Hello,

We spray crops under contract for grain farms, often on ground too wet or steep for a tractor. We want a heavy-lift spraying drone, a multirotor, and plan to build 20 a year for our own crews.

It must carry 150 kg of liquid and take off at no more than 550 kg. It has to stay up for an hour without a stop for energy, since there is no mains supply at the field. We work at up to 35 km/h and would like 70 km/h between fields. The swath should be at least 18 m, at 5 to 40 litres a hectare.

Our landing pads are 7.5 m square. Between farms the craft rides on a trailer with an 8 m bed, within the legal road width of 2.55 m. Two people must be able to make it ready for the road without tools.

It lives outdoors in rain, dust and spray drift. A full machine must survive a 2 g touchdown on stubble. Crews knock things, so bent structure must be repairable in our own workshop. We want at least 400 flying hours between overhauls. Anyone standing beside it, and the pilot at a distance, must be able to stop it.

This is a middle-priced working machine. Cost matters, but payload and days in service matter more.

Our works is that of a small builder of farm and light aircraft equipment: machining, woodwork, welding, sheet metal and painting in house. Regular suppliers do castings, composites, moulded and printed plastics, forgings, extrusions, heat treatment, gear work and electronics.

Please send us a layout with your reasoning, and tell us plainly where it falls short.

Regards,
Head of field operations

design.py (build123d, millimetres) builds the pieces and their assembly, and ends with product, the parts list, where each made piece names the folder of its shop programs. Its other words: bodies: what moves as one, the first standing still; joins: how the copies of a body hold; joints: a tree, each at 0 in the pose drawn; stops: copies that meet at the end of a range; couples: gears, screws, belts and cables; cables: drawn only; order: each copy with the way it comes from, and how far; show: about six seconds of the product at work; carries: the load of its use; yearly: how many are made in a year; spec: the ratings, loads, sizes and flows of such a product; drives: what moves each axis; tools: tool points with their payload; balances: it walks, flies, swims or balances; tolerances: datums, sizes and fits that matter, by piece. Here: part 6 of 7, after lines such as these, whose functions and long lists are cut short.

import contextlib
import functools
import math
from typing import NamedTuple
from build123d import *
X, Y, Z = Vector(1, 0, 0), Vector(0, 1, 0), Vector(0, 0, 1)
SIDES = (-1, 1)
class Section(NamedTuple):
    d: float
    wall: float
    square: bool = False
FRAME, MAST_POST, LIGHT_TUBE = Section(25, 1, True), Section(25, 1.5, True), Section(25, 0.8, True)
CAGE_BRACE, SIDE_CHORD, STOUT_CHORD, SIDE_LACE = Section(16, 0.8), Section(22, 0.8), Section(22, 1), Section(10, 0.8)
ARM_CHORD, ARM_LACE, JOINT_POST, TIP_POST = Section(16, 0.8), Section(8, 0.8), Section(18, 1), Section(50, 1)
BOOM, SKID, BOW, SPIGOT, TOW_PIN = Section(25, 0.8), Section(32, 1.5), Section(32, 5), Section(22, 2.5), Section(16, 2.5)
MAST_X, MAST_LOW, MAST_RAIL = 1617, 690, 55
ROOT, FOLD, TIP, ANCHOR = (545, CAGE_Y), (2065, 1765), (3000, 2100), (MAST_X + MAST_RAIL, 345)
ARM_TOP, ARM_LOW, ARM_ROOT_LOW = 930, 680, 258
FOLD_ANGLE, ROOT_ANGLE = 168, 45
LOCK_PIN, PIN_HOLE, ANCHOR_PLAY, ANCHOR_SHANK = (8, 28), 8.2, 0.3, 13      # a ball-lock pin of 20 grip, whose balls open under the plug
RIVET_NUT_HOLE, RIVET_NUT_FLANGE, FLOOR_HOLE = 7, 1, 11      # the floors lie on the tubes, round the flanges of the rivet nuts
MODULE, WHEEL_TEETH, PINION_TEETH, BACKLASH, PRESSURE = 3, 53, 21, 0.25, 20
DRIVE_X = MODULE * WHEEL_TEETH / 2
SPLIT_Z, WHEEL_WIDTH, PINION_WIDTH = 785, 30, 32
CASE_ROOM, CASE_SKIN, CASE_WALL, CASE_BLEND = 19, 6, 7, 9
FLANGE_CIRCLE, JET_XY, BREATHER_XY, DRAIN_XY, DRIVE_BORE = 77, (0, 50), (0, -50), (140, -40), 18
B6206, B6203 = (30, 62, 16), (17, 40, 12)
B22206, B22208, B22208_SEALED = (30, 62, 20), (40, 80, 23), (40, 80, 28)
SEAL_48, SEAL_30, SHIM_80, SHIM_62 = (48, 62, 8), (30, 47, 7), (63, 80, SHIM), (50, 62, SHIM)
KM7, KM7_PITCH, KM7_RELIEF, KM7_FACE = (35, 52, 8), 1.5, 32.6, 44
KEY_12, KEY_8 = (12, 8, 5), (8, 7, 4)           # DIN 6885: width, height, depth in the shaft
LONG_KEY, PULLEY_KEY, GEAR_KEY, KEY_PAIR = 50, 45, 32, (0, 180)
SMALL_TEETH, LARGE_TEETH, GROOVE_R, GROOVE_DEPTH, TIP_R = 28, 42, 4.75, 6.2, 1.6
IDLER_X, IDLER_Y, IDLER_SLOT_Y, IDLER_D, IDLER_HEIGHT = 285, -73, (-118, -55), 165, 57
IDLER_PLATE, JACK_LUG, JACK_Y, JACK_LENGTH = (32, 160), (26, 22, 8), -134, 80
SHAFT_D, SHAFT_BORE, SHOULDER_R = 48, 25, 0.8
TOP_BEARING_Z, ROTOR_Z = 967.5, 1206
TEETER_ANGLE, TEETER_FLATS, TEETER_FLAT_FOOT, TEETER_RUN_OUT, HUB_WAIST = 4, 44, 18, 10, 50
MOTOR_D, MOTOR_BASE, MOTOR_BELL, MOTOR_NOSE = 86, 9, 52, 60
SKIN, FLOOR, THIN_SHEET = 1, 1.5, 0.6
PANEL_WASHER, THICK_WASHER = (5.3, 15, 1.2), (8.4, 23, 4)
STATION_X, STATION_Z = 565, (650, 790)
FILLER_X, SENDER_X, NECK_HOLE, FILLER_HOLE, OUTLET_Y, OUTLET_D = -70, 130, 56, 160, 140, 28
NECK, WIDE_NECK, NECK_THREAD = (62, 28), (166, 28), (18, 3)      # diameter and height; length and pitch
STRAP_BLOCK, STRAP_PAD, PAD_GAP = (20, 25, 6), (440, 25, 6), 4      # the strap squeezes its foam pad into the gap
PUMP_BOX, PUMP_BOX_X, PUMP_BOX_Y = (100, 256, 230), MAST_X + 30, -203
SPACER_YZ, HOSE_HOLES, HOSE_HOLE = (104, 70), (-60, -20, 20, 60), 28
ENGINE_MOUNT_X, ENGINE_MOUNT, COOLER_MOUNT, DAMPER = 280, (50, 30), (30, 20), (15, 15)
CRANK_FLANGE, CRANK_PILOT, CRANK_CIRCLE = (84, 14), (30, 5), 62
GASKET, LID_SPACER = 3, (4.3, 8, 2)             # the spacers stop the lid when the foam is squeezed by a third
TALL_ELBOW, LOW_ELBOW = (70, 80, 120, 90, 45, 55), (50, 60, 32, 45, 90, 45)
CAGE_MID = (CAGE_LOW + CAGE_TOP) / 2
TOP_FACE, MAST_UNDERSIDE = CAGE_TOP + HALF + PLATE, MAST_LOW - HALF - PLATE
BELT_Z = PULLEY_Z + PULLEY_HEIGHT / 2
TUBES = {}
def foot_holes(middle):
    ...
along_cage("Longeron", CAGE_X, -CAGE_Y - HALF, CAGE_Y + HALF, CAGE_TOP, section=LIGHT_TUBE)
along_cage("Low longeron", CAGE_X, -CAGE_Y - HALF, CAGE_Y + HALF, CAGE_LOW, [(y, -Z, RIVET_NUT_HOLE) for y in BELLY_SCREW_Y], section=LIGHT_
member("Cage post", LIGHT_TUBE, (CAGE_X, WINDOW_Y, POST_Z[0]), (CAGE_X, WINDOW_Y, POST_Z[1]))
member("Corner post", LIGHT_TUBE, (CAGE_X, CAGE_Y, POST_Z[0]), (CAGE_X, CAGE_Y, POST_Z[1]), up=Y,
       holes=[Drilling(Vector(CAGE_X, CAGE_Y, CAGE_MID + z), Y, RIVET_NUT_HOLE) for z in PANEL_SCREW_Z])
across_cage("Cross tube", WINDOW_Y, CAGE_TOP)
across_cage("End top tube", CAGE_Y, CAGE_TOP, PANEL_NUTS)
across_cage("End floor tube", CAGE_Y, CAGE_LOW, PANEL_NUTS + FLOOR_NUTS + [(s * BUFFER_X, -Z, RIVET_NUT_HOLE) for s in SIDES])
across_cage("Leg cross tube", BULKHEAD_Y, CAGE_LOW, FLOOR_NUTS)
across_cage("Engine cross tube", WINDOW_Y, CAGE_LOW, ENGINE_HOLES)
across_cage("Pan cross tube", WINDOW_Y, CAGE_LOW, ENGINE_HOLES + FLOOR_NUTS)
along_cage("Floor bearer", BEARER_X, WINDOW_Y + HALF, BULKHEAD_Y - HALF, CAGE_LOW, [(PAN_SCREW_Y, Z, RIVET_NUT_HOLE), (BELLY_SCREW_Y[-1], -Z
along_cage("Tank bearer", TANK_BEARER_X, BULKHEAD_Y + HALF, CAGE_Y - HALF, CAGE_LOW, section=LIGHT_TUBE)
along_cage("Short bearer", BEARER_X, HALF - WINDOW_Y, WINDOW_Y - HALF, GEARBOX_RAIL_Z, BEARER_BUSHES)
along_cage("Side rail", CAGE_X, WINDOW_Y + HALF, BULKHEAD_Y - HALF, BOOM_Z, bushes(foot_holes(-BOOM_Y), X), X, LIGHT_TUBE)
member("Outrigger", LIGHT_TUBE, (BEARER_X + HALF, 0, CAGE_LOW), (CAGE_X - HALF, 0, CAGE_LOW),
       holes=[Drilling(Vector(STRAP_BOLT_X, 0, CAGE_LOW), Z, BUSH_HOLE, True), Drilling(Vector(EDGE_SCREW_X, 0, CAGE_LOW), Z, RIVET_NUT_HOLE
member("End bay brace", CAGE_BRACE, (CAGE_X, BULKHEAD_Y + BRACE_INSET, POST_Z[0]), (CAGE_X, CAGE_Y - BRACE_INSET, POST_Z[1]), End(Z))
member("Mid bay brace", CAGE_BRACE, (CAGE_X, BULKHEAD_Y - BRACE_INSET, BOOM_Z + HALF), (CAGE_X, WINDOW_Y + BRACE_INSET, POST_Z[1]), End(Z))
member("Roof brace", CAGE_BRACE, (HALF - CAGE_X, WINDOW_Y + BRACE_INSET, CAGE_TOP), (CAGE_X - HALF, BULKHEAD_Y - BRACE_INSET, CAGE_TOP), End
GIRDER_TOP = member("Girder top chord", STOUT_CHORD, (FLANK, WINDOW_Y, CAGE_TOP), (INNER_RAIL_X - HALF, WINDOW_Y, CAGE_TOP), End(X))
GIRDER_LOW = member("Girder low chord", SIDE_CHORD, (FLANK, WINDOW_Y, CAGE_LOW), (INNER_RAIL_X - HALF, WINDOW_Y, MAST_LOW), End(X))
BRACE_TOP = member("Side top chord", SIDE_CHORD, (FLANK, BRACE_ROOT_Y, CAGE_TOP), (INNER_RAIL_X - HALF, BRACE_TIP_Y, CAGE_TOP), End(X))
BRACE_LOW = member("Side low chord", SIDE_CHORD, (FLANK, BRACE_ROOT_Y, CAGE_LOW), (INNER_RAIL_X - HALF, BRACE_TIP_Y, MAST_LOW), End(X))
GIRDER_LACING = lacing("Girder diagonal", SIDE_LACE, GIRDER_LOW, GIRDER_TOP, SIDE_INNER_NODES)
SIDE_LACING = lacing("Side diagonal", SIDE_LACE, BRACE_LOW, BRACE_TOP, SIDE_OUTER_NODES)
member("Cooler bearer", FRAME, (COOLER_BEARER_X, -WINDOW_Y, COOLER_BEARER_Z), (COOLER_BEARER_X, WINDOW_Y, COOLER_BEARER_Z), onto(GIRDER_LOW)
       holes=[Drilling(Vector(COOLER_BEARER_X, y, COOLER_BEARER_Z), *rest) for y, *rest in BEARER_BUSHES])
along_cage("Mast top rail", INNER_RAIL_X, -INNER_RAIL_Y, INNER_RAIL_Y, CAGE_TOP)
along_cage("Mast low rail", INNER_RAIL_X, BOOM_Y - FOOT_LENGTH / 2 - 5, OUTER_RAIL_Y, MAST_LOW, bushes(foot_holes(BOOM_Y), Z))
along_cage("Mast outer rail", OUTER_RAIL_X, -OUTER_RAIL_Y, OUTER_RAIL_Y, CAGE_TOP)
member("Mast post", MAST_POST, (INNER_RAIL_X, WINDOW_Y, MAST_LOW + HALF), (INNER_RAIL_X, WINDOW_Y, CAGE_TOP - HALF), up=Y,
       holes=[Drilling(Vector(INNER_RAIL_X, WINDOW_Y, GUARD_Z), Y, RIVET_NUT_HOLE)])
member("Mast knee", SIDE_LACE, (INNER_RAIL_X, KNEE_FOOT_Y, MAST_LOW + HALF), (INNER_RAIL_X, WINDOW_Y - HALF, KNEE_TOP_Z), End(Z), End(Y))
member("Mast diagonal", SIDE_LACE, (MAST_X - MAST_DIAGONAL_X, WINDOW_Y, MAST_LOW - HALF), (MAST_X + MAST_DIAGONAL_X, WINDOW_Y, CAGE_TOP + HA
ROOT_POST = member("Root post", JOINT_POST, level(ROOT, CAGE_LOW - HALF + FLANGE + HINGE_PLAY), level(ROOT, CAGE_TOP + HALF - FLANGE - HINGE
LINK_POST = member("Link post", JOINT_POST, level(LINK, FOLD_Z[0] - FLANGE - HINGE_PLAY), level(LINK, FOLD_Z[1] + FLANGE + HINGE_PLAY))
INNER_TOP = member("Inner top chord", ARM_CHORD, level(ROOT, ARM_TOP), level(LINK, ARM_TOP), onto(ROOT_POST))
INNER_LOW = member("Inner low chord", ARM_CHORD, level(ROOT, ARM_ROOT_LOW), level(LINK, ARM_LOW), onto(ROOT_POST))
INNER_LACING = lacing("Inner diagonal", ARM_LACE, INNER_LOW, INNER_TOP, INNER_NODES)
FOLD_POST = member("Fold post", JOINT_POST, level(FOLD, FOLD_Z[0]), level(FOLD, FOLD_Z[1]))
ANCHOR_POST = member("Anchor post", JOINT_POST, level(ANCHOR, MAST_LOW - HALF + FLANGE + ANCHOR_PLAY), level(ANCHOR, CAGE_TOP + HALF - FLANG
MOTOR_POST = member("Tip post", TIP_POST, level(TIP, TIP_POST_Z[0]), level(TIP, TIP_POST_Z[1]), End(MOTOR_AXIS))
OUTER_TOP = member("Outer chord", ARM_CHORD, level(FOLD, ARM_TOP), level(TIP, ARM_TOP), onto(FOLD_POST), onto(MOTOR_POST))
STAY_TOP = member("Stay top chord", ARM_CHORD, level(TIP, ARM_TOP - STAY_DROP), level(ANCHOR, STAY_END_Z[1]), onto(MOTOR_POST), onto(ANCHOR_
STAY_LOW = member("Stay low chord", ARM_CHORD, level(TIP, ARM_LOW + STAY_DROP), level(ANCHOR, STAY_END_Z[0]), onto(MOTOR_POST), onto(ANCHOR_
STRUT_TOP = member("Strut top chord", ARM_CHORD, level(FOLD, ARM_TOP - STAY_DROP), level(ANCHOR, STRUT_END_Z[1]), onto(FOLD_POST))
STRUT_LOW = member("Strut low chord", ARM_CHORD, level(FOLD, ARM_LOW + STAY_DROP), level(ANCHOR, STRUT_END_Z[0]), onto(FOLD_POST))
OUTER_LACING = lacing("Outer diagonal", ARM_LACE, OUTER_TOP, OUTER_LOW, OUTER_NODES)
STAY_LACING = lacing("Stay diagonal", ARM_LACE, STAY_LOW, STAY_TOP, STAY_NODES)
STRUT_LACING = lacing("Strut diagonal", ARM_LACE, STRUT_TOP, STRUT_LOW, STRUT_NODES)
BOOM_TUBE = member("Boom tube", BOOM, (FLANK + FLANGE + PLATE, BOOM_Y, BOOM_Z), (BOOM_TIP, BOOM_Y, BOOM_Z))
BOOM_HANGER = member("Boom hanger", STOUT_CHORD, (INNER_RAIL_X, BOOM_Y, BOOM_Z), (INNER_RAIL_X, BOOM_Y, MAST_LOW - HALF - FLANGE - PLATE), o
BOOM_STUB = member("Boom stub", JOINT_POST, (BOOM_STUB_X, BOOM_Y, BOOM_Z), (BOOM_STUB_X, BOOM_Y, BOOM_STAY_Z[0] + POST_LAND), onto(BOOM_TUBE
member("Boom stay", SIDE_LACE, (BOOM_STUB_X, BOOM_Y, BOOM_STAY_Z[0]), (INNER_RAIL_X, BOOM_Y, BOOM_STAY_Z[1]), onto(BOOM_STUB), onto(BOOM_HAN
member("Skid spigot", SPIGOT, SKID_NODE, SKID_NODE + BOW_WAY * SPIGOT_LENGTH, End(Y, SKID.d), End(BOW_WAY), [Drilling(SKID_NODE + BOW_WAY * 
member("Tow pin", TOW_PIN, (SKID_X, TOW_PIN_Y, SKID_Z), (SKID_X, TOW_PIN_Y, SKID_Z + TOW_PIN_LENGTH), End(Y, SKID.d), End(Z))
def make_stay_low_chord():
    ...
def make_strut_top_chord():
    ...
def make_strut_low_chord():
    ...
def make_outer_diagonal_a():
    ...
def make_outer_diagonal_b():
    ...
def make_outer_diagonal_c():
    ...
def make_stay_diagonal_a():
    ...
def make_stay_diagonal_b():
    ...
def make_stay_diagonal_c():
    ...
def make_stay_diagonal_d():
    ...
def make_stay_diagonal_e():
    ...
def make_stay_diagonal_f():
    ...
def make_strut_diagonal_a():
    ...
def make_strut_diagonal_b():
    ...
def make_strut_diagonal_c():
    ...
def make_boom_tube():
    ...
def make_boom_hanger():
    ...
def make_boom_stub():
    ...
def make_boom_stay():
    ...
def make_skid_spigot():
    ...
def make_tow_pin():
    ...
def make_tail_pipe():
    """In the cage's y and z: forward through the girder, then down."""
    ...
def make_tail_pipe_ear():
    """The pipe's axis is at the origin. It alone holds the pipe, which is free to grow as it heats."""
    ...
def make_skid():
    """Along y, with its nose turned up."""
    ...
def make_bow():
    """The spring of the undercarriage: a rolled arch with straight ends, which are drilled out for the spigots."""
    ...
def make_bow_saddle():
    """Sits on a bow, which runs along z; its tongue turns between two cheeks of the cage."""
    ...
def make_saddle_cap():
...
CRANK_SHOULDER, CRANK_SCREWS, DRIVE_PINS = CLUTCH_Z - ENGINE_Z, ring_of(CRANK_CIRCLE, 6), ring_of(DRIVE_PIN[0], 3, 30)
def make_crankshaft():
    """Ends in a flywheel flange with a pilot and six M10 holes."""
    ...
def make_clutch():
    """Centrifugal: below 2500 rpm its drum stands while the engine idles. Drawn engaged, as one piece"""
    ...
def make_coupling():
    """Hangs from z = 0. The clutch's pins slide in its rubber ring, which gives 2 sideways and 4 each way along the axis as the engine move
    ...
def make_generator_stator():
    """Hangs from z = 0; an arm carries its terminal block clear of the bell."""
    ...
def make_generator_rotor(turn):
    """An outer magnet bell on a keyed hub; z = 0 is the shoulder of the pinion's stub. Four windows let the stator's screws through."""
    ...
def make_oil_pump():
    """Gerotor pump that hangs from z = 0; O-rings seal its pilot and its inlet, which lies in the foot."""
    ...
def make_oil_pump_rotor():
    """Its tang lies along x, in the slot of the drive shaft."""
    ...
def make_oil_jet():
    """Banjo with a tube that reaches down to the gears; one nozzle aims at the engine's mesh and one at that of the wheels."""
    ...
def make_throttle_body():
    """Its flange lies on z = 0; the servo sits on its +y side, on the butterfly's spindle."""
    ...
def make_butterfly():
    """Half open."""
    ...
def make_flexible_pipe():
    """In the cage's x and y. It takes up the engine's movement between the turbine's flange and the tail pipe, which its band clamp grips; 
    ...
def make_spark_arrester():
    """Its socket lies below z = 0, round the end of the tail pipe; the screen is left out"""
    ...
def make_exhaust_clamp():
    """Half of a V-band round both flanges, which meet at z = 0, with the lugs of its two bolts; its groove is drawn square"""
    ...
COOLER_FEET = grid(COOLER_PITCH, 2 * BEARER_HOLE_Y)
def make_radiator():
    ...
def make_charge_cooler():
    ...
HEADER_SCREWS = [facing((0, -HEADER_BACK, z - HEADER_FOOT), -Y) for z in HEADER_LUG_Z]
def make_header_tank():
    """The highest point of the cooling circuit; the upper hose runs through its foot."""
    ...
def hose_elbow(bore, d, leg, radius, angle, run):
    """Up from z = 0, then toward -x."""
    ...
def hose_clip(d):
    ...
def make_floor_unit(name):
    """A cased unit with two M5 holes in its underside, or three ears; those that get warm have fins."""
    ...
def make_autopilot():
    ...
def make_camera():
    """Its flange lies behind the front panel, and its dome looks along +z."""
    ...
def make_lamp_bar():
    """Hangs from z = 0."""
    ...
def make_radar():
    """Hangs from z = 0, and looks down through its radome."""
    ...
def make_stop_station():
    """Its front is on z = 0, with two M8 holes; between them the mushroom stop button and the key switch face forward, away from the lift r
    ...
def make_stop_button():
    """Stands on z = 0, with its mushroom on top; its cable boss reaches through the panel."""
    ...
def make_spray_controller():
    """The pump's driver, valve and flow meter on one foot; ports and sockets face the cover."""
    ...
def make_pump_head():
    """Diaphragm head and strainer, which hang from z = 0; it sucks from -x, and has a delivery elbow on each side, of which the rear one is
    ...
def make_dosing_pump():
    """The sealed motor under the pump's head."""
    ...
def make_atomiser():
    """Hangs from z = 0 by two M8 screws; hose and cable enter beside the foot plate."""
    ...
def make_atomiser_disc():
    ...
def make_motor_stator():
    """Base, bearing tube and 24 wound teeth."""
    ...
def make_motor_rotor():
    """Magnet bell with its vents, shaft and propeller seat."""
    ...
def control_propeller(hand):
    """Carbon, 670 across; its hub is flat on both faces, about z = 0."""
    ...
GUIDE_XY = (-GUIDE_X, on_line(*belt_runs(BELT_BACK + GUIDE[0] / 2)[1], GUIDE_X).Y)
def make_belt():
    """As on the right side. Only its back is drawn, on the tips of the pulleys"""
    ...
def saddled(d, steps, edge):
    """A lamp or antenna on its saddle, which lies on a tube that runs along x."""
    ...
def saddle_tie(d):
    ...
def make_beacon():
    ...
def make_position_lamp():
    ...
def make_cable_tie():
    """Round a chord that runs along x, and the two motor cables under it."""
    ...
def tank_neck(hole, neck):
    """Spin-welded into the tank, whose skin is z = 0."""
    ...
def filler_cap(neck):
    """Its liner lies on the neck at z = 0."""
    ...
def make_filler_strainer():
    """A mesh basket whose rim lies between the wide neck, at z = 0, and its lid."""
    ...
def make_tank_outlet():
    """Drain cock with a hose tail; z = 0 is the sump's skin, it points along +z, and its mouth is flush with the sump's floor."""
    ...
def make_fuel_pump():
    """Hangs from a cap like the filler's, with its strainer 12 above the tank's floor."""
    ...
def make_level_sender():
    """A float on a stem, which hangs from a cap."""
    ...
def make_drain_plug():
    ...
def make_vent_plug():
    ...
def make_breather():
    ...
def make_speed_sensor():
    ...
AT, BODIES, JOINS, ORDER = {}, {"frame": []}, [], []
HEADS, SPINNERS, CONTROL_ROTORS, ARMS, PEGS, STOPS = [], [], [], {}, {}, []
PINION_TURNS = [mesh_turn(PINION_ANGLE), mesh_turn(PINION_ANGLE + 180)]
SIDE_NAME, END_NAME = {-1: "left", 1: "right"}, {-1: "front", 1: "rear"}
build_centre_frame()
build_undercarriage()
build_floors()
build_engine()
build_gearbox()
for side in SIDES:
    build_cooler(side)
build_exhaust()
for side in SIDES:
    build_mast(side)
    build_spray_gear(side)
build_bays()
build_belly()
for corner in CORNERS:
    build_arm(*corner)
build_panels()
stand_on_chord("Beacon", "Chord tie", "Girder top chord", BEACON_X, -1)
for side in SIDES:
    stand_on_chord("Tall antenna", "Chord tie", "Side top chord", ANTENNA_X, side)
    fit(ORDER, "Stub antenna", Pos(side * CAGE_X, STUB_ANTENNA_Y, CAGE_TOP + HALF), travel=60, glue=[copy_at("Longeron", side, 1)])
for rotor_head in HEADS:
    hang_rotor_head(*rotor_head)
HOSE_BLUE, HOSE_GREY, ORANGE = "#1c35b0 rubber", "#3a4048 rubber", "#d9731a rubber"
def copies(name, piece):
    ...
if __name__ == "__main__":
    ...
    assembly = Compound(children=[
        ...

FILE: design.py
        *copies("Stay low chord", make_stay_low_chord()),  # Stay low chord
        *copies("Strut top chord", make_strut_top_chord()),  # Strut top chord
        *copies("Strut low chord", make_strut_low_chord()),  # Strut low chord
        *copies("Outer diagonal A", make_outer_diagonal_a()),  # Outer diagonal A
        *copies("Outer diagonal B", make_outer_diagonal_b()),  # Outer diagonal B
        *copies("Outer diagonal C", make_outer_diagonal_c()),  # Outer diagonal C
        *copies("Stay diagonal A", make_stay_diagonal_a()),  # Stay diagonal A
        *copies("Stay diagonal B", make_stay_diagonal_b()),  # Stay diagonal B
        *copies("Stay diagonal C", make_stay_diagonal_c()),  # Stay diagonal C
        *copies("Stay diagonal D", make_stay_diagonal_d()),  # Stay diagonal D
        *copies("Stay diagonal E", make_stay_diagonal_e()),  # Stay diagonal E
        *copies("Stay diagonal F", make_stay_diagonal_f()),  # Stay diagonal F
        *copies("Strut diagonal A", make_strut_diagonal_a()),  # Strut diagonal A
        *copies("Strut diagonal B", make_strut_diagonal_b()),  # Strut diagonal B
        *copies("Strut diagonal C", make_strut_diagonal_c()),  # Strut diagonal C
        *copies("Boom tube", make_boom_tube()),  # Boom tube
        *copies("Boom hanger", make_boom_hanger()),  # Boom hanger
        *copies("Boom stub", make_boom_stub()),  # Boom stub
        *copies("Boom stay", make_boom_stay()),  # Boom stay
        *copies("Skid spigot", make_skid_spigot()),  # Skid spigot
        *copies("Tow pin", make_tow_pin()),  # Tow pin
        *copies("Tow head", make_tow_head()),  # Tow head
        *copies("Skid", make_skid()),  # Skid
        *copies("Bow", make_bow()),  # Bow
        *copies("Bow saddle", make_bow_saddle()),  # Bow saddle
        *copies("Saddle cap", make_saddle_cap()),  # Saddle cap
        *copies("Bow cheek", make_bow_cheek()),  # Bow cheek
        *copies("Threaded bush", make_threaded_bush()),  # Threaded bush
        *copies("Post plug", make_post_plug()),  # Post plug
        *copies("Anchor plug", make_anchor_plug()),  # Anchor plug
        *copies("Hinge bush", make_hinge_bush()),  # Hinge bush
        *copies("Lug", make_lug()),  # Lug
        *copies("Hinge lug", make_hinge_lug()),  # Hinge lug
        *copies("Anchor lug", make_anchor_lug()),  # Anchor lug
        *copies("Root lug", make_root_lug()),  # Root lug
        *copies("Stop peg", make_stop_peg()),  # Stop peg
        *copies("Foot plate", make_foot_plate()),  # Foot plate
        *copies("Mast plate", make_mast_plate()),  # Mast plate
        *copies("Thrust plate", make_thrust_plate()),  # Thrust plate
        *copies("Rail gusset", make_rail_gusset()),  # Rail gusset
        *copies("Node gusset", make_node_gusset()),  # Node gusset
        *copies("Jack lug", make_jack_lug()),  # Jack lug
        *copies("Motor plate", make_motor_plate()),  # Motor plate
        *copies("Gearbox case", make_gearbox_case()),  # Gearbox case
        *copies("Gearbox cover", make_gearbox_cover()),  # Gearbox cover
        *copies("Drive shaft", make_drive_shaft()),  # Drive shaft
        *copies("Gear wheel", make_gear_wheel()),  # Gear wheel
        *copies("Pinion shaft", make_pinion_shaft()),  # Pinion shaft
        *copies("Seal sleeve", make_seal_sleeve()),  # Seal sleeve
        *copies("End washer", make_end_washer()),  # End washer
        *copies("Drive pulley", make_drive_pulley()),  # Drive pulley
        *copies("Mast pulley", make_mast_pulley()),  # Mast pulley
        *copies("Drive pulley flange", make_drive_pulley_flange()),  # Drive pulley flange
        *copies("Mast pulley flange", make_mast_pulley_flange()),  # Mast pulley flange
        *copies("Idler roller", make_idler_roller()),  # Idler roller
        *copies("Idler spacer", make_idler_spacer()),  # Idler spacer
        *copies("Idler axle", make_idler_axle()),  # Idler axle
        *copies("Idler plate", make_idler_plate()),  # Idler plate
        *copies("Guide roller", make_guide_roller()),  # Guide roller
        *copies("Guide axle", make_guide_axle()),  # Guide axle
        *copies("Guide plate", make_guide_plate()),  # Guide plate
        *copies("Mast housing", make_mast_housing()),  # Mast housing
        *copies("Seal cap", make_seal_cap()),  # Seal cap
        *copies("Thrust cap", make_thrust_cap()),  # Thrust cap
        *copies("Lower spacer", make_lower_spacer()),  # Lower spacer
        *copies("Upper spacer", make_upper_spacer()),  # Upper spacer
        *copies("Rotor shaft", make_rotor_shaft()),  # Rotor shaft
        *copies("Rotor hub", make_rotor_hub()),  # Rotor hub
        *copies("Teeter pin", make_teeter_pin()),  # Teeter pin
        *copies("Hub plate", make_hub_plate()),  # Hub plate
        *copies("Tracking shim", make_tracking_shim()),  # Tracking shim
        *copies("Balance weight", make_balance_weight()),  # Balance weight
        *copies("Right lift blade", make_right_lift_blade()),  # Right lift blade
        *copies("Left lift blade", make_left_lift_blade()),  # Left lift blade
        *copies("Propeller clamp", make_propeller_clamp()),  # Propeller clamp
        *copies("Front panel", make_front_panel()),  # Front panel
        *copies("Rear panel", make_rear_panel()),  # Rear panel
        *copies("Camera bezel", make_camera_bezel()),  # Camera bezel
        *copies("Hatch", make_hatch()),  # Hatch
        *copies("Belt guard", make_belt_guard()),  # Belt guard
        *copies("Front floor", make_front_floor()),  # Front floor
        *copies("Rear floor", make_rear_floor()),  # Rear floor
        *copies("Belly pan", make_belly_pan()),  # Belly pan
        *copies("Belly skin", make_belly_skin()),  # Belly skin
        *copies("Cooler rail", make_cooler_rail()),  # Cooler rail
        *copies("Tank strap", make_tank_strap()),  # Tank strap
        *copies("Strap block", make_strap_block()),  # Strap block
        *copies("Heat shield", make_heat_shield()),  # Heat shield
        *copies("Tail pipe", make_tail_pipe()),  # Tail pipe
        *copies("Tail pipe ear", make_tail_pipe_ear()),  # Tail pipe ear
        *copies("Charge duct", make_charge_duct()),  # Charge duct
        *copies("Pump box", make_pump_box()),  # Pump box
        *copies("Pump box cover", make_pump_box_cover()),  # Pump box cover
        *copies("Liquid tank", make_liquid_tank()),  # Liquid tank
        *copies("Fuel tank", make_fuel_tank()),  # Fuel tank
        *copies("Avionics box", make_avionics_box()),  # Avionics box
        *copies("Avionics gasket", make_avionics_gasket()),  # Avionics gasket
        *copies("Avionics lid", make_avionics_lid()),  # Avionics lid
        *copies("Interface board", make_interface_board()),  # Interface board
        *copies("Frame screw, thread lock", cap_screw(8, 20)),  # Frame screw, thread lock
        *copies("Joint screw, thread lock", cap_screw(8, 16)),  # Joint screw, thread lock
        *copies("Mount screw, thread lock", cap_screw(8, 25)),  # Mount screw, thread lock
        *copies("Housing bolt", cap_screw(8, 65)),  # Housing bolt
        *copies("Hub bolt", cap_screw(10, 90)),  # Hub bolt
        *copies("Weight bolt", cap_screw(10, 100)),  # Weight bolt
        *copies("Crank screw, thread lock", cap_screw(10, 25)),  # Crank screw, thread lock
        *copies("Case screw, thread lock", cap_screw(6, 35)),  # Case screw, thread lock
        *copies("Generator screw, thread lock", cap_screw(6, 20)),  # Generator screw, thread lock
        *copies("Motor screw, thread lock", cap_screw(4, 10)),  # Motor screw, thread lock
        *copies("Lid screw, thread lock", cap_screw(4, 12)),  # Lid screw, thread lock
        *copies("Engine screw, thread lock", cap_screw(6, 16)),  # Engine screw, thread lock
        *copies("Propeller screw, thread lock", cap_screw(4, 25)),  # Propeller screw, thread lock
        *copies("Board screw, thread lock", cap_screw(3, 6)),  # Board screw, thread lock

        *copies("Autopilot screw, thread lock", cap_screw(3, 8)),  # Autopilot screw, thread lock
        *copies("Flange screw, thread lock", button_screw(4, 10)),  # Flange screw, thread lock
        *copies("Hatch screw, thread lock", button_screw(4, 8)),  # Hatch screw, thread lock
        *copies("Unit screw, thread lock", button_screw(5, 10)),  # Unit screw, thread lock
        *copies("Panel screw, thread lock", button_screw(5, 16)),  # Panel screw, thread lock
        *copies("Strap screw", button_screw(8, 20)),  # Strap screw
        *copies("Ear screw", cap_screw(8, 16)),  # Ear screw
        *copies("Bush screw, thread lock", button_screw(8, 20)),  # Bush screw, thread lock
        *copies("Bow pivot", cap_screw(8, 45)),  # Bow pivot
        *copies("Spigot bolt", cap_screw(6, 45)),  # Spigot bolt
        *copies("Saddle screw, thread lock", cap_screw(6, 30)),  # Saddle screw, thread lock
        *copies("Jack bolt", hexagon_bolt(8, JACK_LENGTH)),  # Jack bolt
        *copies("Jack nut", thin_nut(8)),  # Jack nut
        *copies("Nut M6", nyloc_nut(6)),  # Nut M6
        *copies("Nut M8", nyloc_nut(8)),  # Nut M8
        *copies("Nut M10", nyloc_nut(10)),  # Nut M10
        *copies("All-metal nut", nyloc_nut(8)),  # All-metal nut
        *copies("Lock pin", make_lock_pin()),  # Lock pin
        *copies("Dowel", stepped([(DOWEL, DOWEL_LENGTH)], edge=0.6)),  # Dowel
        *copies("Clinch nut", make_clinch_nut()),  # Clinch nut
        *copies("Cable gland", make_cable_gland()),  # Cable gland
        *copies("Bearing 6203 inner ring", inner_ring(B6203)),  # Bearing 6203 inner ring
        *copies("Bearing 6203 outer ring", outer_ring(B6203)),  # Bearing 6203 outer ring
        *copies("Sealed 22208 inner ring", inner_ring(B22208_SEALED, 1.1)),  # Sealed 22208 inner ring
        *copies("Sealed 22208 outer ring", outer_ring(B22208_SEALED)),  # Sealed 22208 outer ring
        *copies("Bearing 22206 inner ring", inner_ring(B22206)),  # Bearing 22206 inner ring
        *copies("Bearing 22206 outer ring", outer_ring(B22206)),  # Bearing 22206 outer ring
        *copies("Bearing 22208 inner ring", inner_ring(B22208, 1.1)),  # Bearing 22208 inner ring
        *copies("Bearing 22208 outer ring", outer_ring(B22208)),  # Bearing 22208 outer ring
        *copies("Bearing 6206 inner ring", inner_ring(B6206)),  # Bearing 6206 inner ring
        *copies("Bearing 6206 outer ring", outer_ring(B6206)),  # Bearing 6206 outer ring
        *copies("Sealed 6206 inner ring", inner_ring(B6206)),  # Sealed 6206 inner ring
        *copies("Sealed 6206 outer ring", outer_ring(B6206)),  # Sealed 6206 outer ring
        *copies("Wheel shim", sleeve(*SHIM_80)),  # Wheel shim
        *copies("Pinion shim", sleeve(*SHIM_62)),  # Pinion shim
        *copies("Shaft seal", lip_seal(SEAL_48)),  # Shaft seal
        *copies("Pinion seal", lip_seal(SEAL_30)),  # Pinion seal
        *copies("Slinger", sleeve(SHAFT_D / STRETCH, 66, 7, 1)),  # Slinger
        *copies("Teeter bush", make_teeter_bush()),  # Teeter bush
        *copies("Lock nut", make_lock_nut()),  # Lock nut
        *copies("Tab washer", make_tab_washer()),  # Tab washer
        *copies("Long key", parallel_key(KEY_12, LONG_KEY)),  # Long key
        *copies("Pulley key", parallel_key(KEY_12, PULLEY_KEY)),  # Pulley key
        *copies("Gear key", parallel_key(KEY_12, GEAR_KEY)),  # Gear key
        *copies("Stub key", parallel_key(KEY_8, LONG_KEY)),  # Stub key
        *copies("Rivet nut", make_rivet_nut()),  # Rivet nut
        *copies("Tube washer", make_tube_washer()),  # Tube washer
        *copies("Thick washer", sleeve(*THICK_WASHER)),  # Thick washer
        *copies("Panel washer", sleeve(*PANEL_WASHER)),  # Panel washer
        *copies("Square bung", bung(FRAME)),  # Square bung
        *copies("Skid bung", bung(SKID)),  # Skid bung
        *copies("Boom bung", bung(BOOM)),  # Boom bung
        *copies("Stub bung", bung(JOINT_POST)),  # Stub bung
        *copies("Drive shaft bung", bung(Section(DRIVE_BORE + 6, 3))),  # Drive shaft bung
        *copies("Rotor shaft bung", bung(Section(SHAFT_BORE + 6, 3))),  # Rotor shaft bung
        *copies("Lid spacer", sleeve(*LID_SPACER)),  # Lid spacer
        *copies("Grommet", grommet(HOSE_HOLE, HOSE_HOLE - 5, SKIN)),  # Grommet
        *copies("Buffer", make_buffer()),  # Buffer
        *copies("Strap pad", block((0, 0, -STRAP_PAD[2] / 2), STRAP_PAD)),  # Strap pad
        *copies("Hose clip", hose_clip(LOW_ELBOW[1])),  # Hose clip
        *copies("Wide hose clip", hose_clip(TALL_ELBOW[1])),  # Wide hose clip
        *copies("Right edge tape", edge_tape(1)),  # Right edge tape
        *copies("Left edge tape", edge_tape(-1)),  # Left edge tape
        *copies("Hexagon spacer", make_hexagon_spacer()),  # Hexagon spacer
        *copies("Engine mount", rubber_mount(ENGINE_MOUNT, 8, 20)),  # Engine mount
        *copies("Cooler mount", rubber_mount(COOLER_MOUNT, 8, 20)),  # Cooler mount
        *copies("Damper", rubber_mount(DAMPER, 4, 8)),  # Damper
        *copies("Engine", make_engine()),  # Engine
        *copies("Crankshaft", make_crankshaft()),  # Crankshaft
        *copies("Clutch", make_clutch()),  # Clutch
        *copies("Coupling", make_coupling()),  # Coupling
        *copies("Generator stator", make_generator_stator()),  # Generator stator
        *copies("Generator rotor", make_generator_rotor(PINION_TURNS[1])),  # Generator rotor
        *copies("Throttle body", make_throttle_body()),  # Throttle body
        *copies("Butterfly", make_butterfly()),  # Butterfly
        *copies("Flexible pipe", make_flexible_pipe()),  # Flexible pipe
        *copies("Spark arrester", make_spark_arrester()),  # Spark arrester
        *copies("Exhaust clamp", make_exhaust_clamp()),  # Exhaust clamp
        *copies("Air filter", make_air_filter()),  # Air filter
        *copies("Header tank", make_header_tank()),  # Header tank
        *copies("Oil pump", make_oil_pump()),  # Oil pump
        *copies("Oil pump rotor", make_oil_pump_rotor()),  # Oil pump rotor
        *copies("Oil jet", make_oil_jet()),  # Oil jet
        *copies("Radiator", make_radiator()),  # Radiator
        *copies("Charge cooler", make_charge_cooler()),  # Charge cooler
        *copies("Tall hose elbow", hose_elbow(*TALL_ELBOW)),  # Tall hose elbow
        *copies("Low hose elbow", hose_elbow(*LOW_ELBOW)),  # Low hose elbow
        *copies("Belt", make_belt()),  # Belt
        *copies("Motor stator", make_motor_stator()),  # Motor stator
        *copies("Motor rotor", make_motor_rotor()),  # Motor rotor
        *copies("Clockwise propeller", control_propeller(-1)),  # Clockwise propeller
        *copies("Anticlockwise propeller", control_propeller(1)),  # Anticlockwise propeller
        *copies("Motor controller", make_floor_unit("Motor controller")),  # Motor controller
        *copies("Buffer battery", make_floor_unit("Buffer battery")),  # Buffer battery
        *copies("Starter battery", make_floor_unit("Starter battery")),  # Starter battery
        *copies("Converter", make_floor_unit("Converter")),  # Converter
        *copies("Rectifier", make_floor_unit("Rectifier")),  # Rectifier
        *copies("Fuse box", make_floor_unit("Fuse box")),  # Fuse box
        *copies("Contactor", make_floor_unit("Contactor")),  # Contactor
        *copies("Stop receiver", make_floor_unit("Stop receiver")),  # Stop receiver
        *copies("Video radio", make_floor_unit("Video radio")),  # Video radio
        *copies("Autopilot", make_autopilot()),  # Autopilot
        *copies("Camera", make_camera()),  # Camera
        *copies("Lamp bar", make_lamp_bar()),  # Lamp bar
        *copies("Radar altimeter", make_radar()),  # Radar altimeter
        *copies("Stop station", make_stop_station()),  # Stop station
        *copies("Stop button", make_stop_button()),  # Stop button
        *copies("Dosing pump", make_dosing_pump()),  # Dosing pump
        *copies("Pump head", make_pump_head()),  # Pump head
        *copies("Spray controller", make_spray_controller()),  # Spray controller
        *copies("Atomiser", make_atomiser()),  # Atomiser
        *copies("Atomiser disc", make_atomiser_disc()),  # Atomiser disc
        *copies("Tank neck", tank_neck(NECK_HOLE, NECK)),  # Tank neck
        *copies("Wide neck", tank_neck(FILLER_HOLE, WIDE_NECK)),  # Wide neck
        *copies("Fuel cap", filler_cap(NECK)),  # Fuel cap
        *copies("Tank lid", filler_cap(WIDE_NECK)),  # Tank lid
        *copies("Filler strainer", make_filler_strainer()),  # Filler strainer
        *copies("Level sender", make_level_sender()),  # Level sender
        *copies("Tank outlet", make_tank_outlet()),  # Tank outlet
        *copies("Fuel pump", make_fuel_pump()),  # Fuel pump
        *copies("Breather", make_breather()),  # Breather
        *copies("Drain plug", make_drain_plug()),  # Drain plug
        *copies("Vent plug", make_vent_plug()),  # Vent plug
        *copies("Speed sensor", make_speed_sensor()),  # Speed sensor
        *copies("Beacon", make_beacon()),  # Beacon
        *copies("Position lamp", make_position_lamp()),  # Position lamp
        *copies("Tall antenna", saddled(SIDE_CHORD.d, [(20, 14), (12, 75), (16, 25)], 1)),  # Tall antenna
        *copies("Short antenna", saddled(ARM_CHORD.d, [(16, 10), (12, 34)], 1)),  # Short antenna
        *copies("Stub antenna", stepped([(20, 5), (12, 30)], edge=1)),  # Stub antenna
        *copies("Arm tie", saddle_tie(ARM_CHORD.d)),  # Arm tie
        *copies("Chord tie", saddle_tie(SIDE_CHORD.d)),  # Chord tie
        *copies("Post tie", saddle_tie(TIP_POST.d)),  # Post tie
        *copies("Cable tie", make_cable_tie()),  # Cable tie
    ])

STEEL, SHAFT_STEEL, GEAR_STEEL, STAINLESS = "structural steel S355", "alloy steel 42CrMo4", "case-hardening steel 16MnCr5", "stainless steel 304"
ALLOY, HARD_ALLOY, SHEET = "aluminium 6061-T6", "aluminium 7075-T6", "aluminium 5052-H32"
BLUE, DARK, GREY, BLACK, PALE = "#17658f paint", "#23282f paint", "#4b4b56 paint", "#16181c paint", "#b3aeb0 paint"
BRIGHT, ANODISED = "aluminium", "#2c2f33 anodised aluminium"
ENGINE = "turbocharged flat-four petrol engine 110 kW at 5500 rpm, with starter, control unit and crank encoder"
GENERATOR = "permanent-magnet generator 8 kW, 62 V rectified at 3500 rpm and 97 V at 5500"
OIL_PUMP_NAME = "gerotor oil pump 3 l/min, with strainer, relief valve, and pressure and temperature sensor"
MOTOR = "brushless outrunner motor 52 V 2.5 kW, 86 x 60, sensorless"
SERVO_NAME = "throttle body 46 with servo 12 V 4 N m and potentiometer"
ATOMISER_NAME = "rotary atomiser with brushless motor 58 V 80 W and driver"
PUMP_NAME = "diaphragm dosing pump 58 V 200 W, 35 l/min, with strainer and sealed brushless motor"
DARK_TUBES = ("Skid spigot", "Tow pin", "Low longeron", "End floor tube", "Leg cross tube", "Engine cross tube", "Pan cross tube", "Floor bearer", "Tank bearer", "Outrigger")


def made(name, material, finish):
    return {"folder": name.lower().replace(" ", "_"), "material": material, "finish": finish}


def threads(d, depth, places, pitch=None, male=False):
    return [{"male": male, "d": d, "pitch": pitch or PITCH[d], "from": list(at.position), "to": list((at * Pos(0, 0, -depth)).position)} for at in places]


def bobbin_threads(size, d, stud):
    return threads(d, stud, [Pos()], male=True) + threads(d, 0.6 * size[1], [Pos(0, 0, size[1])])


def bought(name, finish, grams, tapped=(), **more):
    return {"bought": name, "finish": finish, "grams": grams, **({"threads": tapped} if tapped else {}), **more}


def floor_unit(piece, name, finish, grams):
    return bought(name, finish, grams, threads(5, 12, underside(unit_screws(piece, (0, 0)))))


CAP_THREAD = threads(NECK[0], NECK_THREAD[0], [Pos()], NECK_THREAD[1])
PIECES = {
    **{name: made(name, STEEL, DARK if name in DARK_TUBES else BLUE) for name in TUBES},
    "Skid": made("Skid", STEEL, DARK),
    "Floor brace": made("Floor brace", STEEL, DARK),
    "Tow head": made("Tow head", STEEL, DARK),
    "Bow": made("Bow", HARD_ALLOY, DARK),
    "Bow saddle": made("Bow saddle", ALLOY, ANODISED),
    "Saddle cap": made("Saddle cap", ALLOY, ANODISED),
    "Bow cheek": made("Bow cheek", STEEL, BLUE),
    "Threaded bush": made("Threaded bush", STEEL, BLUE),
    "Post plug": made("Post plug", STEEL, BLUE),
    "Anchor plug": made("Anchor plug", STEEL, BLUE),
    "Hinge bush": made("Hinge bush", "phosphor bronze", "bronze"),
    "Lug": made("Lug", STEEL, BLUE),
    "Hinge lug": made("Hinge lug", STEEL, BLUE),
    "Anchor lug": made("Anchor lug", STEEL, BLUE),
    "Root lug": made("Root lug", STEEL, BLUE),
    "Stop peg": made("Stop peg", STEEL, BLUE),
    "Foot plate": made("Foot plate", STEEL, DARK),
    "Mast plate": made("Mast plate", STEEL, BLUE),
    "Thrust plate": made("Thrust plate", STEEL, BLUE),
    "Rail gusset": made("Rail gusset", STEEL, BLUE),
    "Node gusset": made("Node gusset", STEEL, BLUE),
    "Jack lug": made("Jack lug", STEEL, BLUE),
    "Motor plate": made("Motor plate", STEEL, BLUE),
    "Gearbox case": made("Gearbox case", ALLOY, BRIGHT),
    "Gearbox cover": made("Gearbox cover", ALLOY, BRIGHT),
    "Drive shaft": made("Drive shaft", SHAFT_STEEL, "steel"),
    "Gear wheel": made("Gear wheel", GEAR_STEEL, "steel"),
    "Pinion shaft": made("Pinion shaft", GEAR_STEEL, "steel"),
    "Seal sleeve": made("Seal sleeve", SHAFT_STEEL, "steel"),
    "End washer": made("End washer", STAINLESS, "stainless steel"),
    "Drive pulley": made("Drive pulley", HARD_ALLOY, ANODISED),
    "Mast pulley": made("Mast pulley", HARD_ALLOY, ANODISED),
    "Drive pulley flange": made("Drive pulley flange", SHEET, ANODISED),
    "Mast pulley flange": made("Mast pulley flange", SHEET, ANODISED),
    "Idler roller": made("Idler roller", ALLOY, ANODISED),
    "Idler spacer": made("Idler spacer", ALLOY, BRIGHT),
    "Idler axle": made("Idler axle", HARD_ALLOY, ANODISED),
    "Idler plate": made("Idler plate", STEEL, BLUE),
    "Guide roller": made("Guide roller", ALLOY, "#8c9a62 anodised aluminium"),
    "Guide axle": made("Guide axle", HARD_ALLOY, ANODISED),
    "Guide plate": made("Guide plate", STEEL, BLUE),
    "Mast housing": made("Mast housing", ALLOY, ANODISED),
    "Seal cap": made("Seal cap", ALLOY, ANODISED),
    "Thrust cap": made("Thrust cap", ALLOY, ANODISED),
    "Lower spacer": made("Lower spacer", HARD_ALLOY, "#8d8f8c anodised aluminium"),
    "Upper spacer": made("Upper spacer", HARD_ALLOY, "#8d8f8c anodised aluminium"),
    "Rotor shaft": made("Rotor shaft", SHAFT_STEEL, "zinc steel"),
    "Rotor hub": made("Rotor hub", HARD_ALLOY, ANODISED),
    "Hub plate": made("Hub plate", HARD_ALLOY, ANODISED),
    "Tracking shim": made("Tracking shim", SHEET, ANODISED),
    "Balance weight": made("Balance weight", STAINLESS, "stainless steel"),
    "Right lift blade": made("Right lift blade", "spruce", BLACK),
    "Left lift blade": made("Left lift blade", "spruce", BLACK),
    "Propeller clamp": made("Propeller clamp", ALLOY, BRIGHT),
    "Front panel": made("Front panel", SHEET, GREY),
    "Rear panel": made("Rear panel", SHEET, GREY),
    "Camera bezel": made("Camera bezel", SHEET, BLACK),
    "Hatch": made("Hatch", SHEET, BLACK),
    "Belt guard": made("Belt guard", SHEET, "#c3c59a paint"),
    "Front floor": made("Front floor", SHEET, DARK),
    "Rear floor": made("Rear floor", SHEET, DARK),
    "Belly pan": made("Belly pan", SHEET, DARK),
    "Belly skin": made("Belly skin", SHEET, "#2c2f3c paint"),
    "Cooler rail": made("Cooler rail", ALLOY, ANODISED),
    "Tank strap": made("Tank strap", STAINLESS, "stainless steel"),
    "Strap block": made("Strap block", ALLOY, ANODISED),
    "Heat shield": made("Heat shield", SHEET, "aluminium"),
    "Tail pipe": made("Tail pipe", STAINLESS, "#7d828e stainless steel"),
    "Tail pipe ear": made("Tail pipe ear", STAINLESS, "stainless steel"),
    "Charge duct": made("Charge duct", "PA12", "#1f2226 plastic"),
    "Pump box": made("Pump box", SHEET, PALE),
    "Pump box cover": made("Pump box cover", SHEET, PALE),
    "Liquid tank": made("Liquid tank", "HDPE", "#34363c plastic"),
    "Fuel tank": made("Fuel tank", "HDPE", "black plastic"),
    "Avionics box": made("Avionics box", ALLOY, ANODISED),
    "Avionics gasket": made("Avionics gasket", "foam", "black rubber"),
    "Avionics lid": made("Avionics lid", SHEET, ANODISED),
    "Interface board": made("Interface board", "FR4", "green plastic"),
    "Teeter pin": made("Teeter pin", "stainless steel 420", "stainless steel"),
    "Frame screw, thread lock": {"bought": "ISO4762 M8x20"},
    "Joint screw, thread lock": {"bought": "ISO4762 M8x16"},
    "Mount screw, thread lock": {"bought": "ISO4762 M8x25"},
    "Housing bolt": {"bought": "ISO4762 M8x65"},
    "Hub bolt": {"bought": "ISO4762 M10x90"},
    "Weight bolt": {"bought": "ISO4762 M10x100"},
    "Crank screw, thread lock": {"bought": "ISO4762 M10x25"},
    "Case screw, thread lock": {"bought": "ISO4762 M6x35"},
    "Generator screw, thread lock": {"bought": "ISO4762 M6x20"},
    "Motor screw, thread lock": {"bought": "ISO4762 M4x10"},
    "Lid screw, thread lock": {"bought": "ISO4762 M4x12"},
    "Engine screw, thread lock": {"bought": "ISO4762 M6x16"},
    "Propeller screw, thread lock": {"bought": "ISO4762 M4x25"},
    "Board screw, thread lock": {"bought": "ISO4762 M3x6"},
    "Autopilot screw, thread lock": {"bought": "ISO4762 M3x8"},
    "Flange screw, thread lock": {"bought": "ISO7380 M4x10"},
    "Hatch screw, thread lock": {"bought": "ISO7380 M4x8"},
    "Unit screw, thread lock": {"bought": "ISO7380 M5x10"},
    "Panel screw, thread lock": {"bought": "ISO7380 M5x16"},
    "Strap screw": {"bought": "ISO7380 M8x20"},
    "Ear screw": {"bought": "ISO4762 M8x16"},
    "Bush screw, thread lock": {"bought": "ISO7380 M8x20"},
    "Bow pivot": {"bought": "ISO4762 M8x45"},
    "Spigot bolt": {"bought": "ISO4762 M6x45"},
    "Saddle screw, thread lock": {"bought": "ISO4762 M6x30"},
    "Jack bolt": {"bought": "ISO4017 M8x80"},
    "Jack nut": {"bought": "ISO4035 M8"},
    "Nut M6": {"bought": "ISO7040 M6"},
    "Nut M8": {"bought": "ISO7040 M8"},
    "Nut M10": {"bought": "ISO7040 M10"},
    "All-metal nut": bought("all-metal lock nut ISO 7042 M8", "stainless steel", 6, threads(8, LOCK_NUTS[8][2], [Pos(0, 0, LOCK_NUTS[8][2])])),
    "Lock pin": bought("ball-lock pin 8, grip 20, with button handle", "stainless steel", 35),
    "Dowel": {"bought": "ISO2338 6x20"},
    "Clinch nut": {"bought": "CLINCH M4"},
    "Cable gland": {"bought": "GLAND M12"},
    "Bearing 6203 inner ring": bought("ball bearing 6203-2RS, 17 x 40 x 12", "steel", 20),
    "Bearing 6203 outer ring": bought("ball bearing 6203-2RS, 17 x 40 x 12", "steel", 45),
    "Sealed 22208 inner ring": bought("sealed spherical roller bearing BS2-2208-2RS, 40 x 80 x 28, greased", "steel", 310),
    "Sealed 22208 outer ring": bought("sealed spherical roller bearing BS2-2208-2RS, 40 x 80 x 28, greased", "steel", 260),
    "Bearing 22206 inner ring": bought("spherical roller bearing 22206 E/C3, 30 x 62 x 20", "steel", 160),
    "Bearing 22206 outer ring": bought("spherical roller bearing 22206 E/C3, 30 x 62 x 20", "steel", 130),
    "Bearing 22208 inner ring": bought("spherical roller bearing 22208 E, 40 x 80 x 23, greased", "steel", 290),
    "Bearing 22208 outer ring": bought("spherical roller bearing 22208 E, 40 x 80 x 23, greased", "steel", 240),
    "Bearing 6206 inner ring": bought("ball bearing 6206, 30 x 62 x 16", "steel", 60),
    "Bearing 6206 outer ring": bought("ball bearing 6206, 30 x 62 x 16", "steel", 140),
    "Sealed 6206 inner ring": bought("ball bearing 6206-2RZ, 30 x 62 x 16, greased for 150 C", "steel", 60),
    "Sealed 6206 outer ring": bought("ball bearing 6206-2RZ, 30 x 62 x 16, greased for 150 C", "steel", 140),
    "Wheel shim": bought("shim ring DIN 988 63 x 80 x 1", "steel", 15),
    "Pinion shim": bought("shim ring DIN 988 50 x 62 x 1", "steel", 8),
    "Shaft seal": bought("radial shaft seal 48 x 62 x 8", "black rubber", 14, material="rubber FKM"),
    "Pinion seal": bought("radial shaft seal 30 x 47 x 7", "black rubber", 10, material="rubber FKM"),
    "Slinger": bought("V-ring 48", "black rubber", 10, material="rubber FKM"),
    "Teeter bush": bought("self-lubricating flanged bush 20 x 30 x 40, flange 40 x 5, bronze with graphite plugs", "bronze", 146, material="phosphor bronze"),
    "Lock nut": bought("slotted lock nut KM7 M35x1.5", "steel", 53, threads(KM7[0], KM7[2], [Pos(0, 0, KM7[2])], KM7_PITCH)),
    "Tab washer": bought("tab lock washer MB7, DIN 5406", "steel", 11),
    "Long key": bought("parallel key DIN 6885 A 12 x 8 x 50", "steel", 36),
    "Pulley key": bought("parallel key DIN 6885 A 12 x 8 x 45", "steel", 32),
    "Gear key": bought("parallel key DIN 6885 A 12 x 8 x 32", "steel", 22),
    "Stub key": bought("parallel key DIN 6885 A 8 x 7 x 50", "steel", 21),
    "Rivet nut": bought("rivet nut M5", "zinc steel", 2, threads(5, 13, [Pos(0, 0, RIVET_NUT_FLANGE)])),
    "Tube washer": bought("saddle washer M6 for tube 32", "aluminium", 2),
    "Thick washer": bought("hardened thick washer DIN 6340 M8", "zinc steel", 11),
    "Panel washer": bought("large washer ISO 7093 M5", "stainless steel", 1.5),
    "Square bung": bought("bung for square tube 25 x 1", "black rubber", 6, material="rubber EPDM"),
    "Skid bung": bought("bung for tube 32 x 1.5", "black rubber", 9, material="rubber EPDM"),
    "Boom bung": bought("bung for tube 25 x 0.8", "black rubber", 5, material="rubber EPDM"),
    "Stub bung": bought("bung for tube 18 x 1", "black rubber", 3, material="rubber EPDM"),
    "Drive shaft bung": bought("bung for a bore of 18", "black rubber", 4, material="rubber FKM"),
    "Rotor shaft bung": bought("bung for a bore of 25", "black rubber", 8, material="rubber EPDM"),
    "Lid spacer": bought("spacer 4.3 x 8 x 2", "stainless steel", 0.6),
    "Grommet": bought("grommet 23 for a hole of 28", "black rubber", 2, material="rubber EPDM"),
    "Buffer": bought("rubber buffer 25 x 30, M5", "black rubber", 22, threads(5, 12, [Pos()], male=True)),
    "Strap pad": bought("self-adhesive closed-cell foam strip 25 x 6", "black rubber", 10, material="foam"),
    "Hose clip": bought("worm-drive hose clip 50 to 70", "stainless steel", 28),
    "Wide hose clip": bought("worm-drive hose clip 70 to 90", "stainless steel", 32),
    "Right edge tape": bought("self-adhesive polyurethane erosion tape 0.4, cut to the blade", "#2a2c30 rubber", 19, material="TPE"),
    "Left edge tape": bought("self-adhesive polyurethane erosion tape 0.4, cut to the blade", "#2a2c30 rubber", 19, material="TPE"),
    "Hexagon spacer": bought("hexagon spacer M5 x 98", "aluminium", 18, threads(5, PUMP_BOX[0] - 2 * SKIN, underside([(0, 0)]))),
    "Engine mount": bought("rubber bobbin mount 50 x 30, M8", "black rubber", 130, bobbin_threads(ENGINE_MOUNT, 8, 20)),
    "Cooler mount": bought("rubber bobbin mount 30 x 20, M8", "black rubber", 45, bobbin_threads(COOLER_MOUNT, 8, 20)),
    "Damper": bought("rubber bobbin mount 15 x 15, M4", "black rubber", 7, bobbin_threads(DAMPER, 4, 8)),
    "Engine": bought(ENGINE, "#55585c paint", 52000, threads(6, 14, ENGINE_TAPS), material="aluminium A356"),

    "Crankshaft": bought(ENGINE, "steel", 9000, threads(10, CRANK_FLANGE[1], topside(CRANK_SCREWS, CRANK_SHOULDER))),
    "Clutch": bought("centrifugal clutch 160, 250 N m, with three drive pins", "blackened steel", 3200),
    "Coupling": bought("highly flexible plug-in rubber coupling 146, 400 N m, bore 28", "blackened steel", 1900),
    "Generator stator": bought(GENERATOR, "copper", 2400),
    "Generator rotor": bought(GENERATOR, "blackened steel", 1600),
    "Throttle body": bought(SERVO_NAME, "aluminium", 420),
    "Butterfly": bought(SERVO_NAME, "brass", 50),
    "Flexible pipe": bought("flexible exhaust pipe 48 x 700, with V-band flange and band clamp, stainless steel", "stainless steel", 950),
    "Spark arrester": bought("weld-on spark arrester for pipe 48", "#17181b paint", 200, material=STAINLESS),
    "Exhaust clamp": bought("half of a two-piece V-band clamp 64, with bolt and graphite gasket", "stainless steel", 40),
    "Air filter": bought("hooded air filter with rubber neck 50 and hose clip", "black plastic", 350),
    "Header tank": bought("coolant header tank 0.5 l, with pressure cap 1.2 bar", "aluminium", 260, threads(8, 16, HEADER_SCREWS)),
    "Oil pump": bought(OIL_PUMP_NAME, "aluminium", 435),
    "Oil pump rotor": bought(OIL_PUMP_NAME, "steel", 35),
    "Oil jet": bought("oil jet with two nozzles on a banjo bolt M10x1, with sealing rings", "zinc steel", 45, threads(10, CASE_SKIN, [Pos()], 1, True)),
    "Radiator": bought("radiator 60 kW, with guarded brushless fan 58 V 800 W and thermostat", "#1d2a2c paint", 4400, threads(8, 18, underside(COOLER_FEET))),
    "Charge cooler": bought("charge-air cooler with an oil section of 2.5 kW", "#2b2f31 paint", 3100, threads(8, 18, underside(COOLER_FEET))),
    "Tall hose elbow": bought("silicone hose elbow 70, 45 degrees", HOSE_BLUE, 330, material="silicone"),
    "Low hose elbow": bought("silicone hose elbow 50, 90 degrees", HOSE_BLUE, 150, material="silicone"),
    "Belt": bought("toothed belt 3584-14M, 14 mm pitch, 50 wide, 256 teeth, carbon cord", "#2a2422 rubber", 1400, material="rubber CR"),
    "Motor stator": bought(MOTOR, "aluminium", 480, threads(4, MOTOR_BASE, underside(MOTOR_SCREWS))),
    "Motor rotor": bought(MOTOR, BLACK, 270, threads(4, 11, topside(PROPELLER_SCREWS, MOTOR_NOSE))),
    "Clockwise propeller": bought("carbon propeller 26 x 8.5 inch, clockwise", "#26262b plastic", 85),
    "Anticlockwise propeller": bought("carbon propeller 26 x 8.5 inch, anticlockwise", "#26262b plastic", 85),
    "Motor controller": floor_unit("Motor controller", "brushless motor controller 60 V 80 A, CAN, potted, IP67", BLACK, 200),
    "Buffer battery": bought("lithium battery 52 V 22 Ah 1140 Wh, with protection, thermistor, main switch, 250 A load fuse and 160 A charge fuse, IP67", BLACK, 6800),
    "Starter battery": floor_unit("Starter battery", "LiFePO4 starter battery 12.8 V 8 Ah, with protection, thermistor and fuse", "black plastic", 1400),
    "Converter": floor_unit("Converter", "DC converter 60 V to 14 V 600 W, with two fused outputs behind diodes", BLACK, 400),
    "Rectifier": floor_unit("Rectifier", "rectifier and step-down regulator 60-110 V to 58 V 150 A, with current meter, 160 A and 15 A fuses, IP67", BLACK, 1800),
    "Fuse box": floor_unit("Fuse box", "sealed fuse box 58 V, four 60 A fuses, one 20 A and one 10 A, IP67", "black plastic", 350),
    "Contactor": floor_unit("Contactor", "box with two gas-tight contactors 100 V 400 A in parallel, coils 12 V, each with a test switch, and with precharge relay, timer and 10 ohm 50 W resistor", "black plastic", 950),
    "Stop receiver": floor_unit("Stop receiver", "radio emergency stop receiver 12 V 2 W, with two safety relays, IP67, and four hand transmitters", "#d9b21a plastic", 140),
    "Video radio": floor_unit("Video radio", "video transmitter 12 V 8 W, IP67", BLACK, 110),
    "Autopilot": bought("autopilot 5 V 5 W with two inertial units, barometer, satellite receivers and radio", "#d9731a plastic", 110),
    "Camera": bought("dome camera 12 V 5 W", "black plastic", 450, threads(5, 10, topside(BEZEL_SCREWS, 0))),
    "Lamp bar": bought("LED lamp bar 12 V 18 W", "white plastic", 220, threads(5, 12, topside(LAMP_SCREWS, 0))),
    "Radar altimeter": bought("radar altimeter 12 V 2 W", "#8f8c86 plastic", 300, threads(5, 12, topside(RADAR_SCREWS, 0))),
    "Stop station": bought("emergency stop button and key switch in a box", "#1c2430 plastic", 300, threads(8, 16, underside([(0, z - sum(STATION_Z) / 2) for z in STATION_Z]))),
    "Stop button": bought("emergency stop button with two break contacts, in a box, IP67", "#d9b21a plastic", 150, threads(5, 12, underside(STOP_SCREWS))),
    "Dosing pump": bought(PUMP_NAME, BLACK, 600),
    "Pump head": bought(PUMP_NAME, "#c9cdc4 plastic", 350, threads(5, 10, topside(PUMP_BOLTS, 0))),
    "Spray controller": bought("pump driver 58 V 5 A, with valve, flow meter and two atomiser outputs, IP67", "black plastic", 350, threads(5, 10, underside(VALVE_SCREWS))),
    "Atomiser": bought(ATOMISER_NAME, "#1e2226 plastic", 320, threads(8, 16, topside([(0, y) for y in foot_holes(0)], 0))),
    "Atomiser disc": bought(ATOMISER_NAME, "#1e2226 plastic", 45),
    "Tank neck": bought("spin-weld tank neck 62", "black plastic", 45, threads(NECK[0], NECK_THREAD[0], [Pos(0, 0, NECK[1])], NECK_THREAD[1], True), material="HDPE"),
    "Wide neck": bought("spin-weld tank neck 166", "black plastic", 130, threads(WIDE_NECK[0], NECK_THREAD[0], [Pos(0, 0, WIDE_NECK[1])], NECK_THREAD[1], True), material="HDPE"),
    "Fuel cap": bought("sealed fuel cap 62, with FKM liner", "#b3231c plastic", 45, CAP_THREAD, material="HDPE"),
    "Tank lid": bought("vented tank lid 166, with FKM liner", "black plastic", 140, threads(WIDE_NECK[0], NECK_THREAD[0], [Pos()], NECK_THREAD[1]), material="HDPE"),
    "Filler strainer": bought("basket strainer 148 x 110", "black plastic", 60, material="PP"),
    "Level sender": bought("float level sender 5 V, with screw cap 62 with FKM liner", "black plastic", 150, CAP_THREAD, material="PP"),
    "Tank outlet": bought("spin-weld tank outlet with drain cock", "#6a6c72 plastic", 90, material="HDPE"),
    "Fuel pump": bought("in-tank fuel pump 12 V 50 W, with filter, regulator, level sender, roll-over vent valve and screw cap 62 with FKM liner", "black plastic", 520, CAP_THREAD, material="acetal (POM)"),
    "Breather": bought("oil filler and breather plug M10x1", "aluminium", 10, threads(10, 8, [Pos()], 1, True)),
    "Drain plug": bought("magnetic drain plug M10x1, with sealing ring", "zinc steel", 15, threads(10, 12, [Pos()], 1, True)),
    "Vent plug": bought("membrane vent plug M12x1.5, with sealing ring", "black plastic", 3, threads(12, 8, [Pos()], 1.5, True)),
    "Speed sensor": bought("Hall speed sensor M8x1, 5 V", "stainless steel", 20, threads(8, CUP_FLOOR + 6.5, [Pos()], 1, True)),
    "Beacon": bought("red LED beacon 12 V 3 W on a saddle", "#e0202c plastic", 60),
    "Position lamp": bought("LED position lamp 12 V 1 W on a saddle", "#e8d8cc plastic", 30),
    "Tall antenna": bought("satellite antenna on a saddle", "#b9bdb8 plastic", 45),
    "Short antenna": bought("radio antenna on a saddle", "#b9bdb8 plastic", 20),
    "Stub antenna": bought("stub antenna with self-adhesive foot", "#b9bdb8 plastic", 12),
    "Arm tie": bought("cable tie 5 x 100", "black plastic", 1, material="PA6"),
    "Chord tie": bought("cable tie 5 x 140", "black plastic", 1, material="PA6"),
    "Post tie": bought("cable tie 5 x 200", "black plastic", 1, material="PA6"),
    "Cable tie": bought("cable tie 8 wide", "#c9ccd0 plastic", 2, material="PA6"),
}


def hinge(name, at, axis=Z, on="frame", **more):
    return {"name": name, "type": "hinge", "on": on, "moves": name, "at": list(at), "axis": list(axis), **more}


def folding(name, sx, sy, pinned):
    """The pin is drawn, the tip folded back and the inner arm swung in; for the rear ones the lift rotors are parked across the craft."""
    pin, tip, inner, axis = f"{name} lock pin", f"{name} arm tip", f"{name} inner arm", Z * sx * sy
    drawn, parked = {pin: LOCK_PIN[1]}, {"engine": round(90 * GEAR_RATIO * BELT_RATIO)} if sy > 0 else {}
    return [{**hinge(pin, (sx * ANCHOR[0], sy * ANCHOR[1], TOP_FACE), range=[0, LOCK_PIN[1]], comes_out=True, holds_by="hand"), "type": "slide"},
            hinge(inner, (sx * ROOT[0], sy * ROOT[1], CAGE_MID), axis, range=[-ROOT_ANGLE, 0], after={**parked, **drawn, tip: FOLD_ANGLE}),
            hinge(tip, (sx * FOLD[0], sy * FOLD[1], ARM_TOP), axis, inner, range=[0, FOLD_ANGLE], after=drawn, holds_by=pinned)]


GEAR_RATIO, BELT_RATIO = WHEEL_TEETH / PINION_TEETH, LARGE_TEETH / SMALL_TEETH
ENGINE_RPM, ENGINE_TORQUE = 5500, (175, 190)
LIFT_THRUST, LIFT_TORQUE, CONTROL_THRUST = 2650, 320, 150      # at full speed; it hovers on 2200, 270 and 55
JOINTS = [
    hinge("engine", (*PINION_AXES[0], SPLIT_Z)), hinge("generator", (*PINION_AXES[1], SPLIT_Z)),
    hinge("throttle", AT["Butterfly"][0].position, Y, range=[-45, 45]),
    *[hinge(f"{SIDE_NAME[s]} drive shaft", (s * DRIVE_X, 0, SPLIT_Z)) for s in SIDES],
    *[hinge(f"{SIDE_NAME[s]} lift rotor", (s * MAST_X, 0, TOP_BEARING_Z)) for s in SIDES],
    *[hinge(head, pivot.position, Plane(pivot).z_dir, rotor, range=[-TEETER_ANGLE, TEETER_ANGLE], holds_by="load") for head, rotor, _, pivot, _ in HEADS],
    *[hinge(f"{SIDE_NAME[s]} idler", (s * IDLER_X, IDLER_Y, BELT_Z)) for s in SIDES],
    hinge("guide roller", (*GUIDE_XY, BELT_Z)),
    *[joint for name, arm in ARMS.items() for joint in folding(name, *arm)],
    *[hinge(name, at.position, axis, tip) for name, at, axis, _, _, tip in CONTROL_ROTORS],
    *[hinge(name, at.position) for name, at, _ in SPINNERS],
]
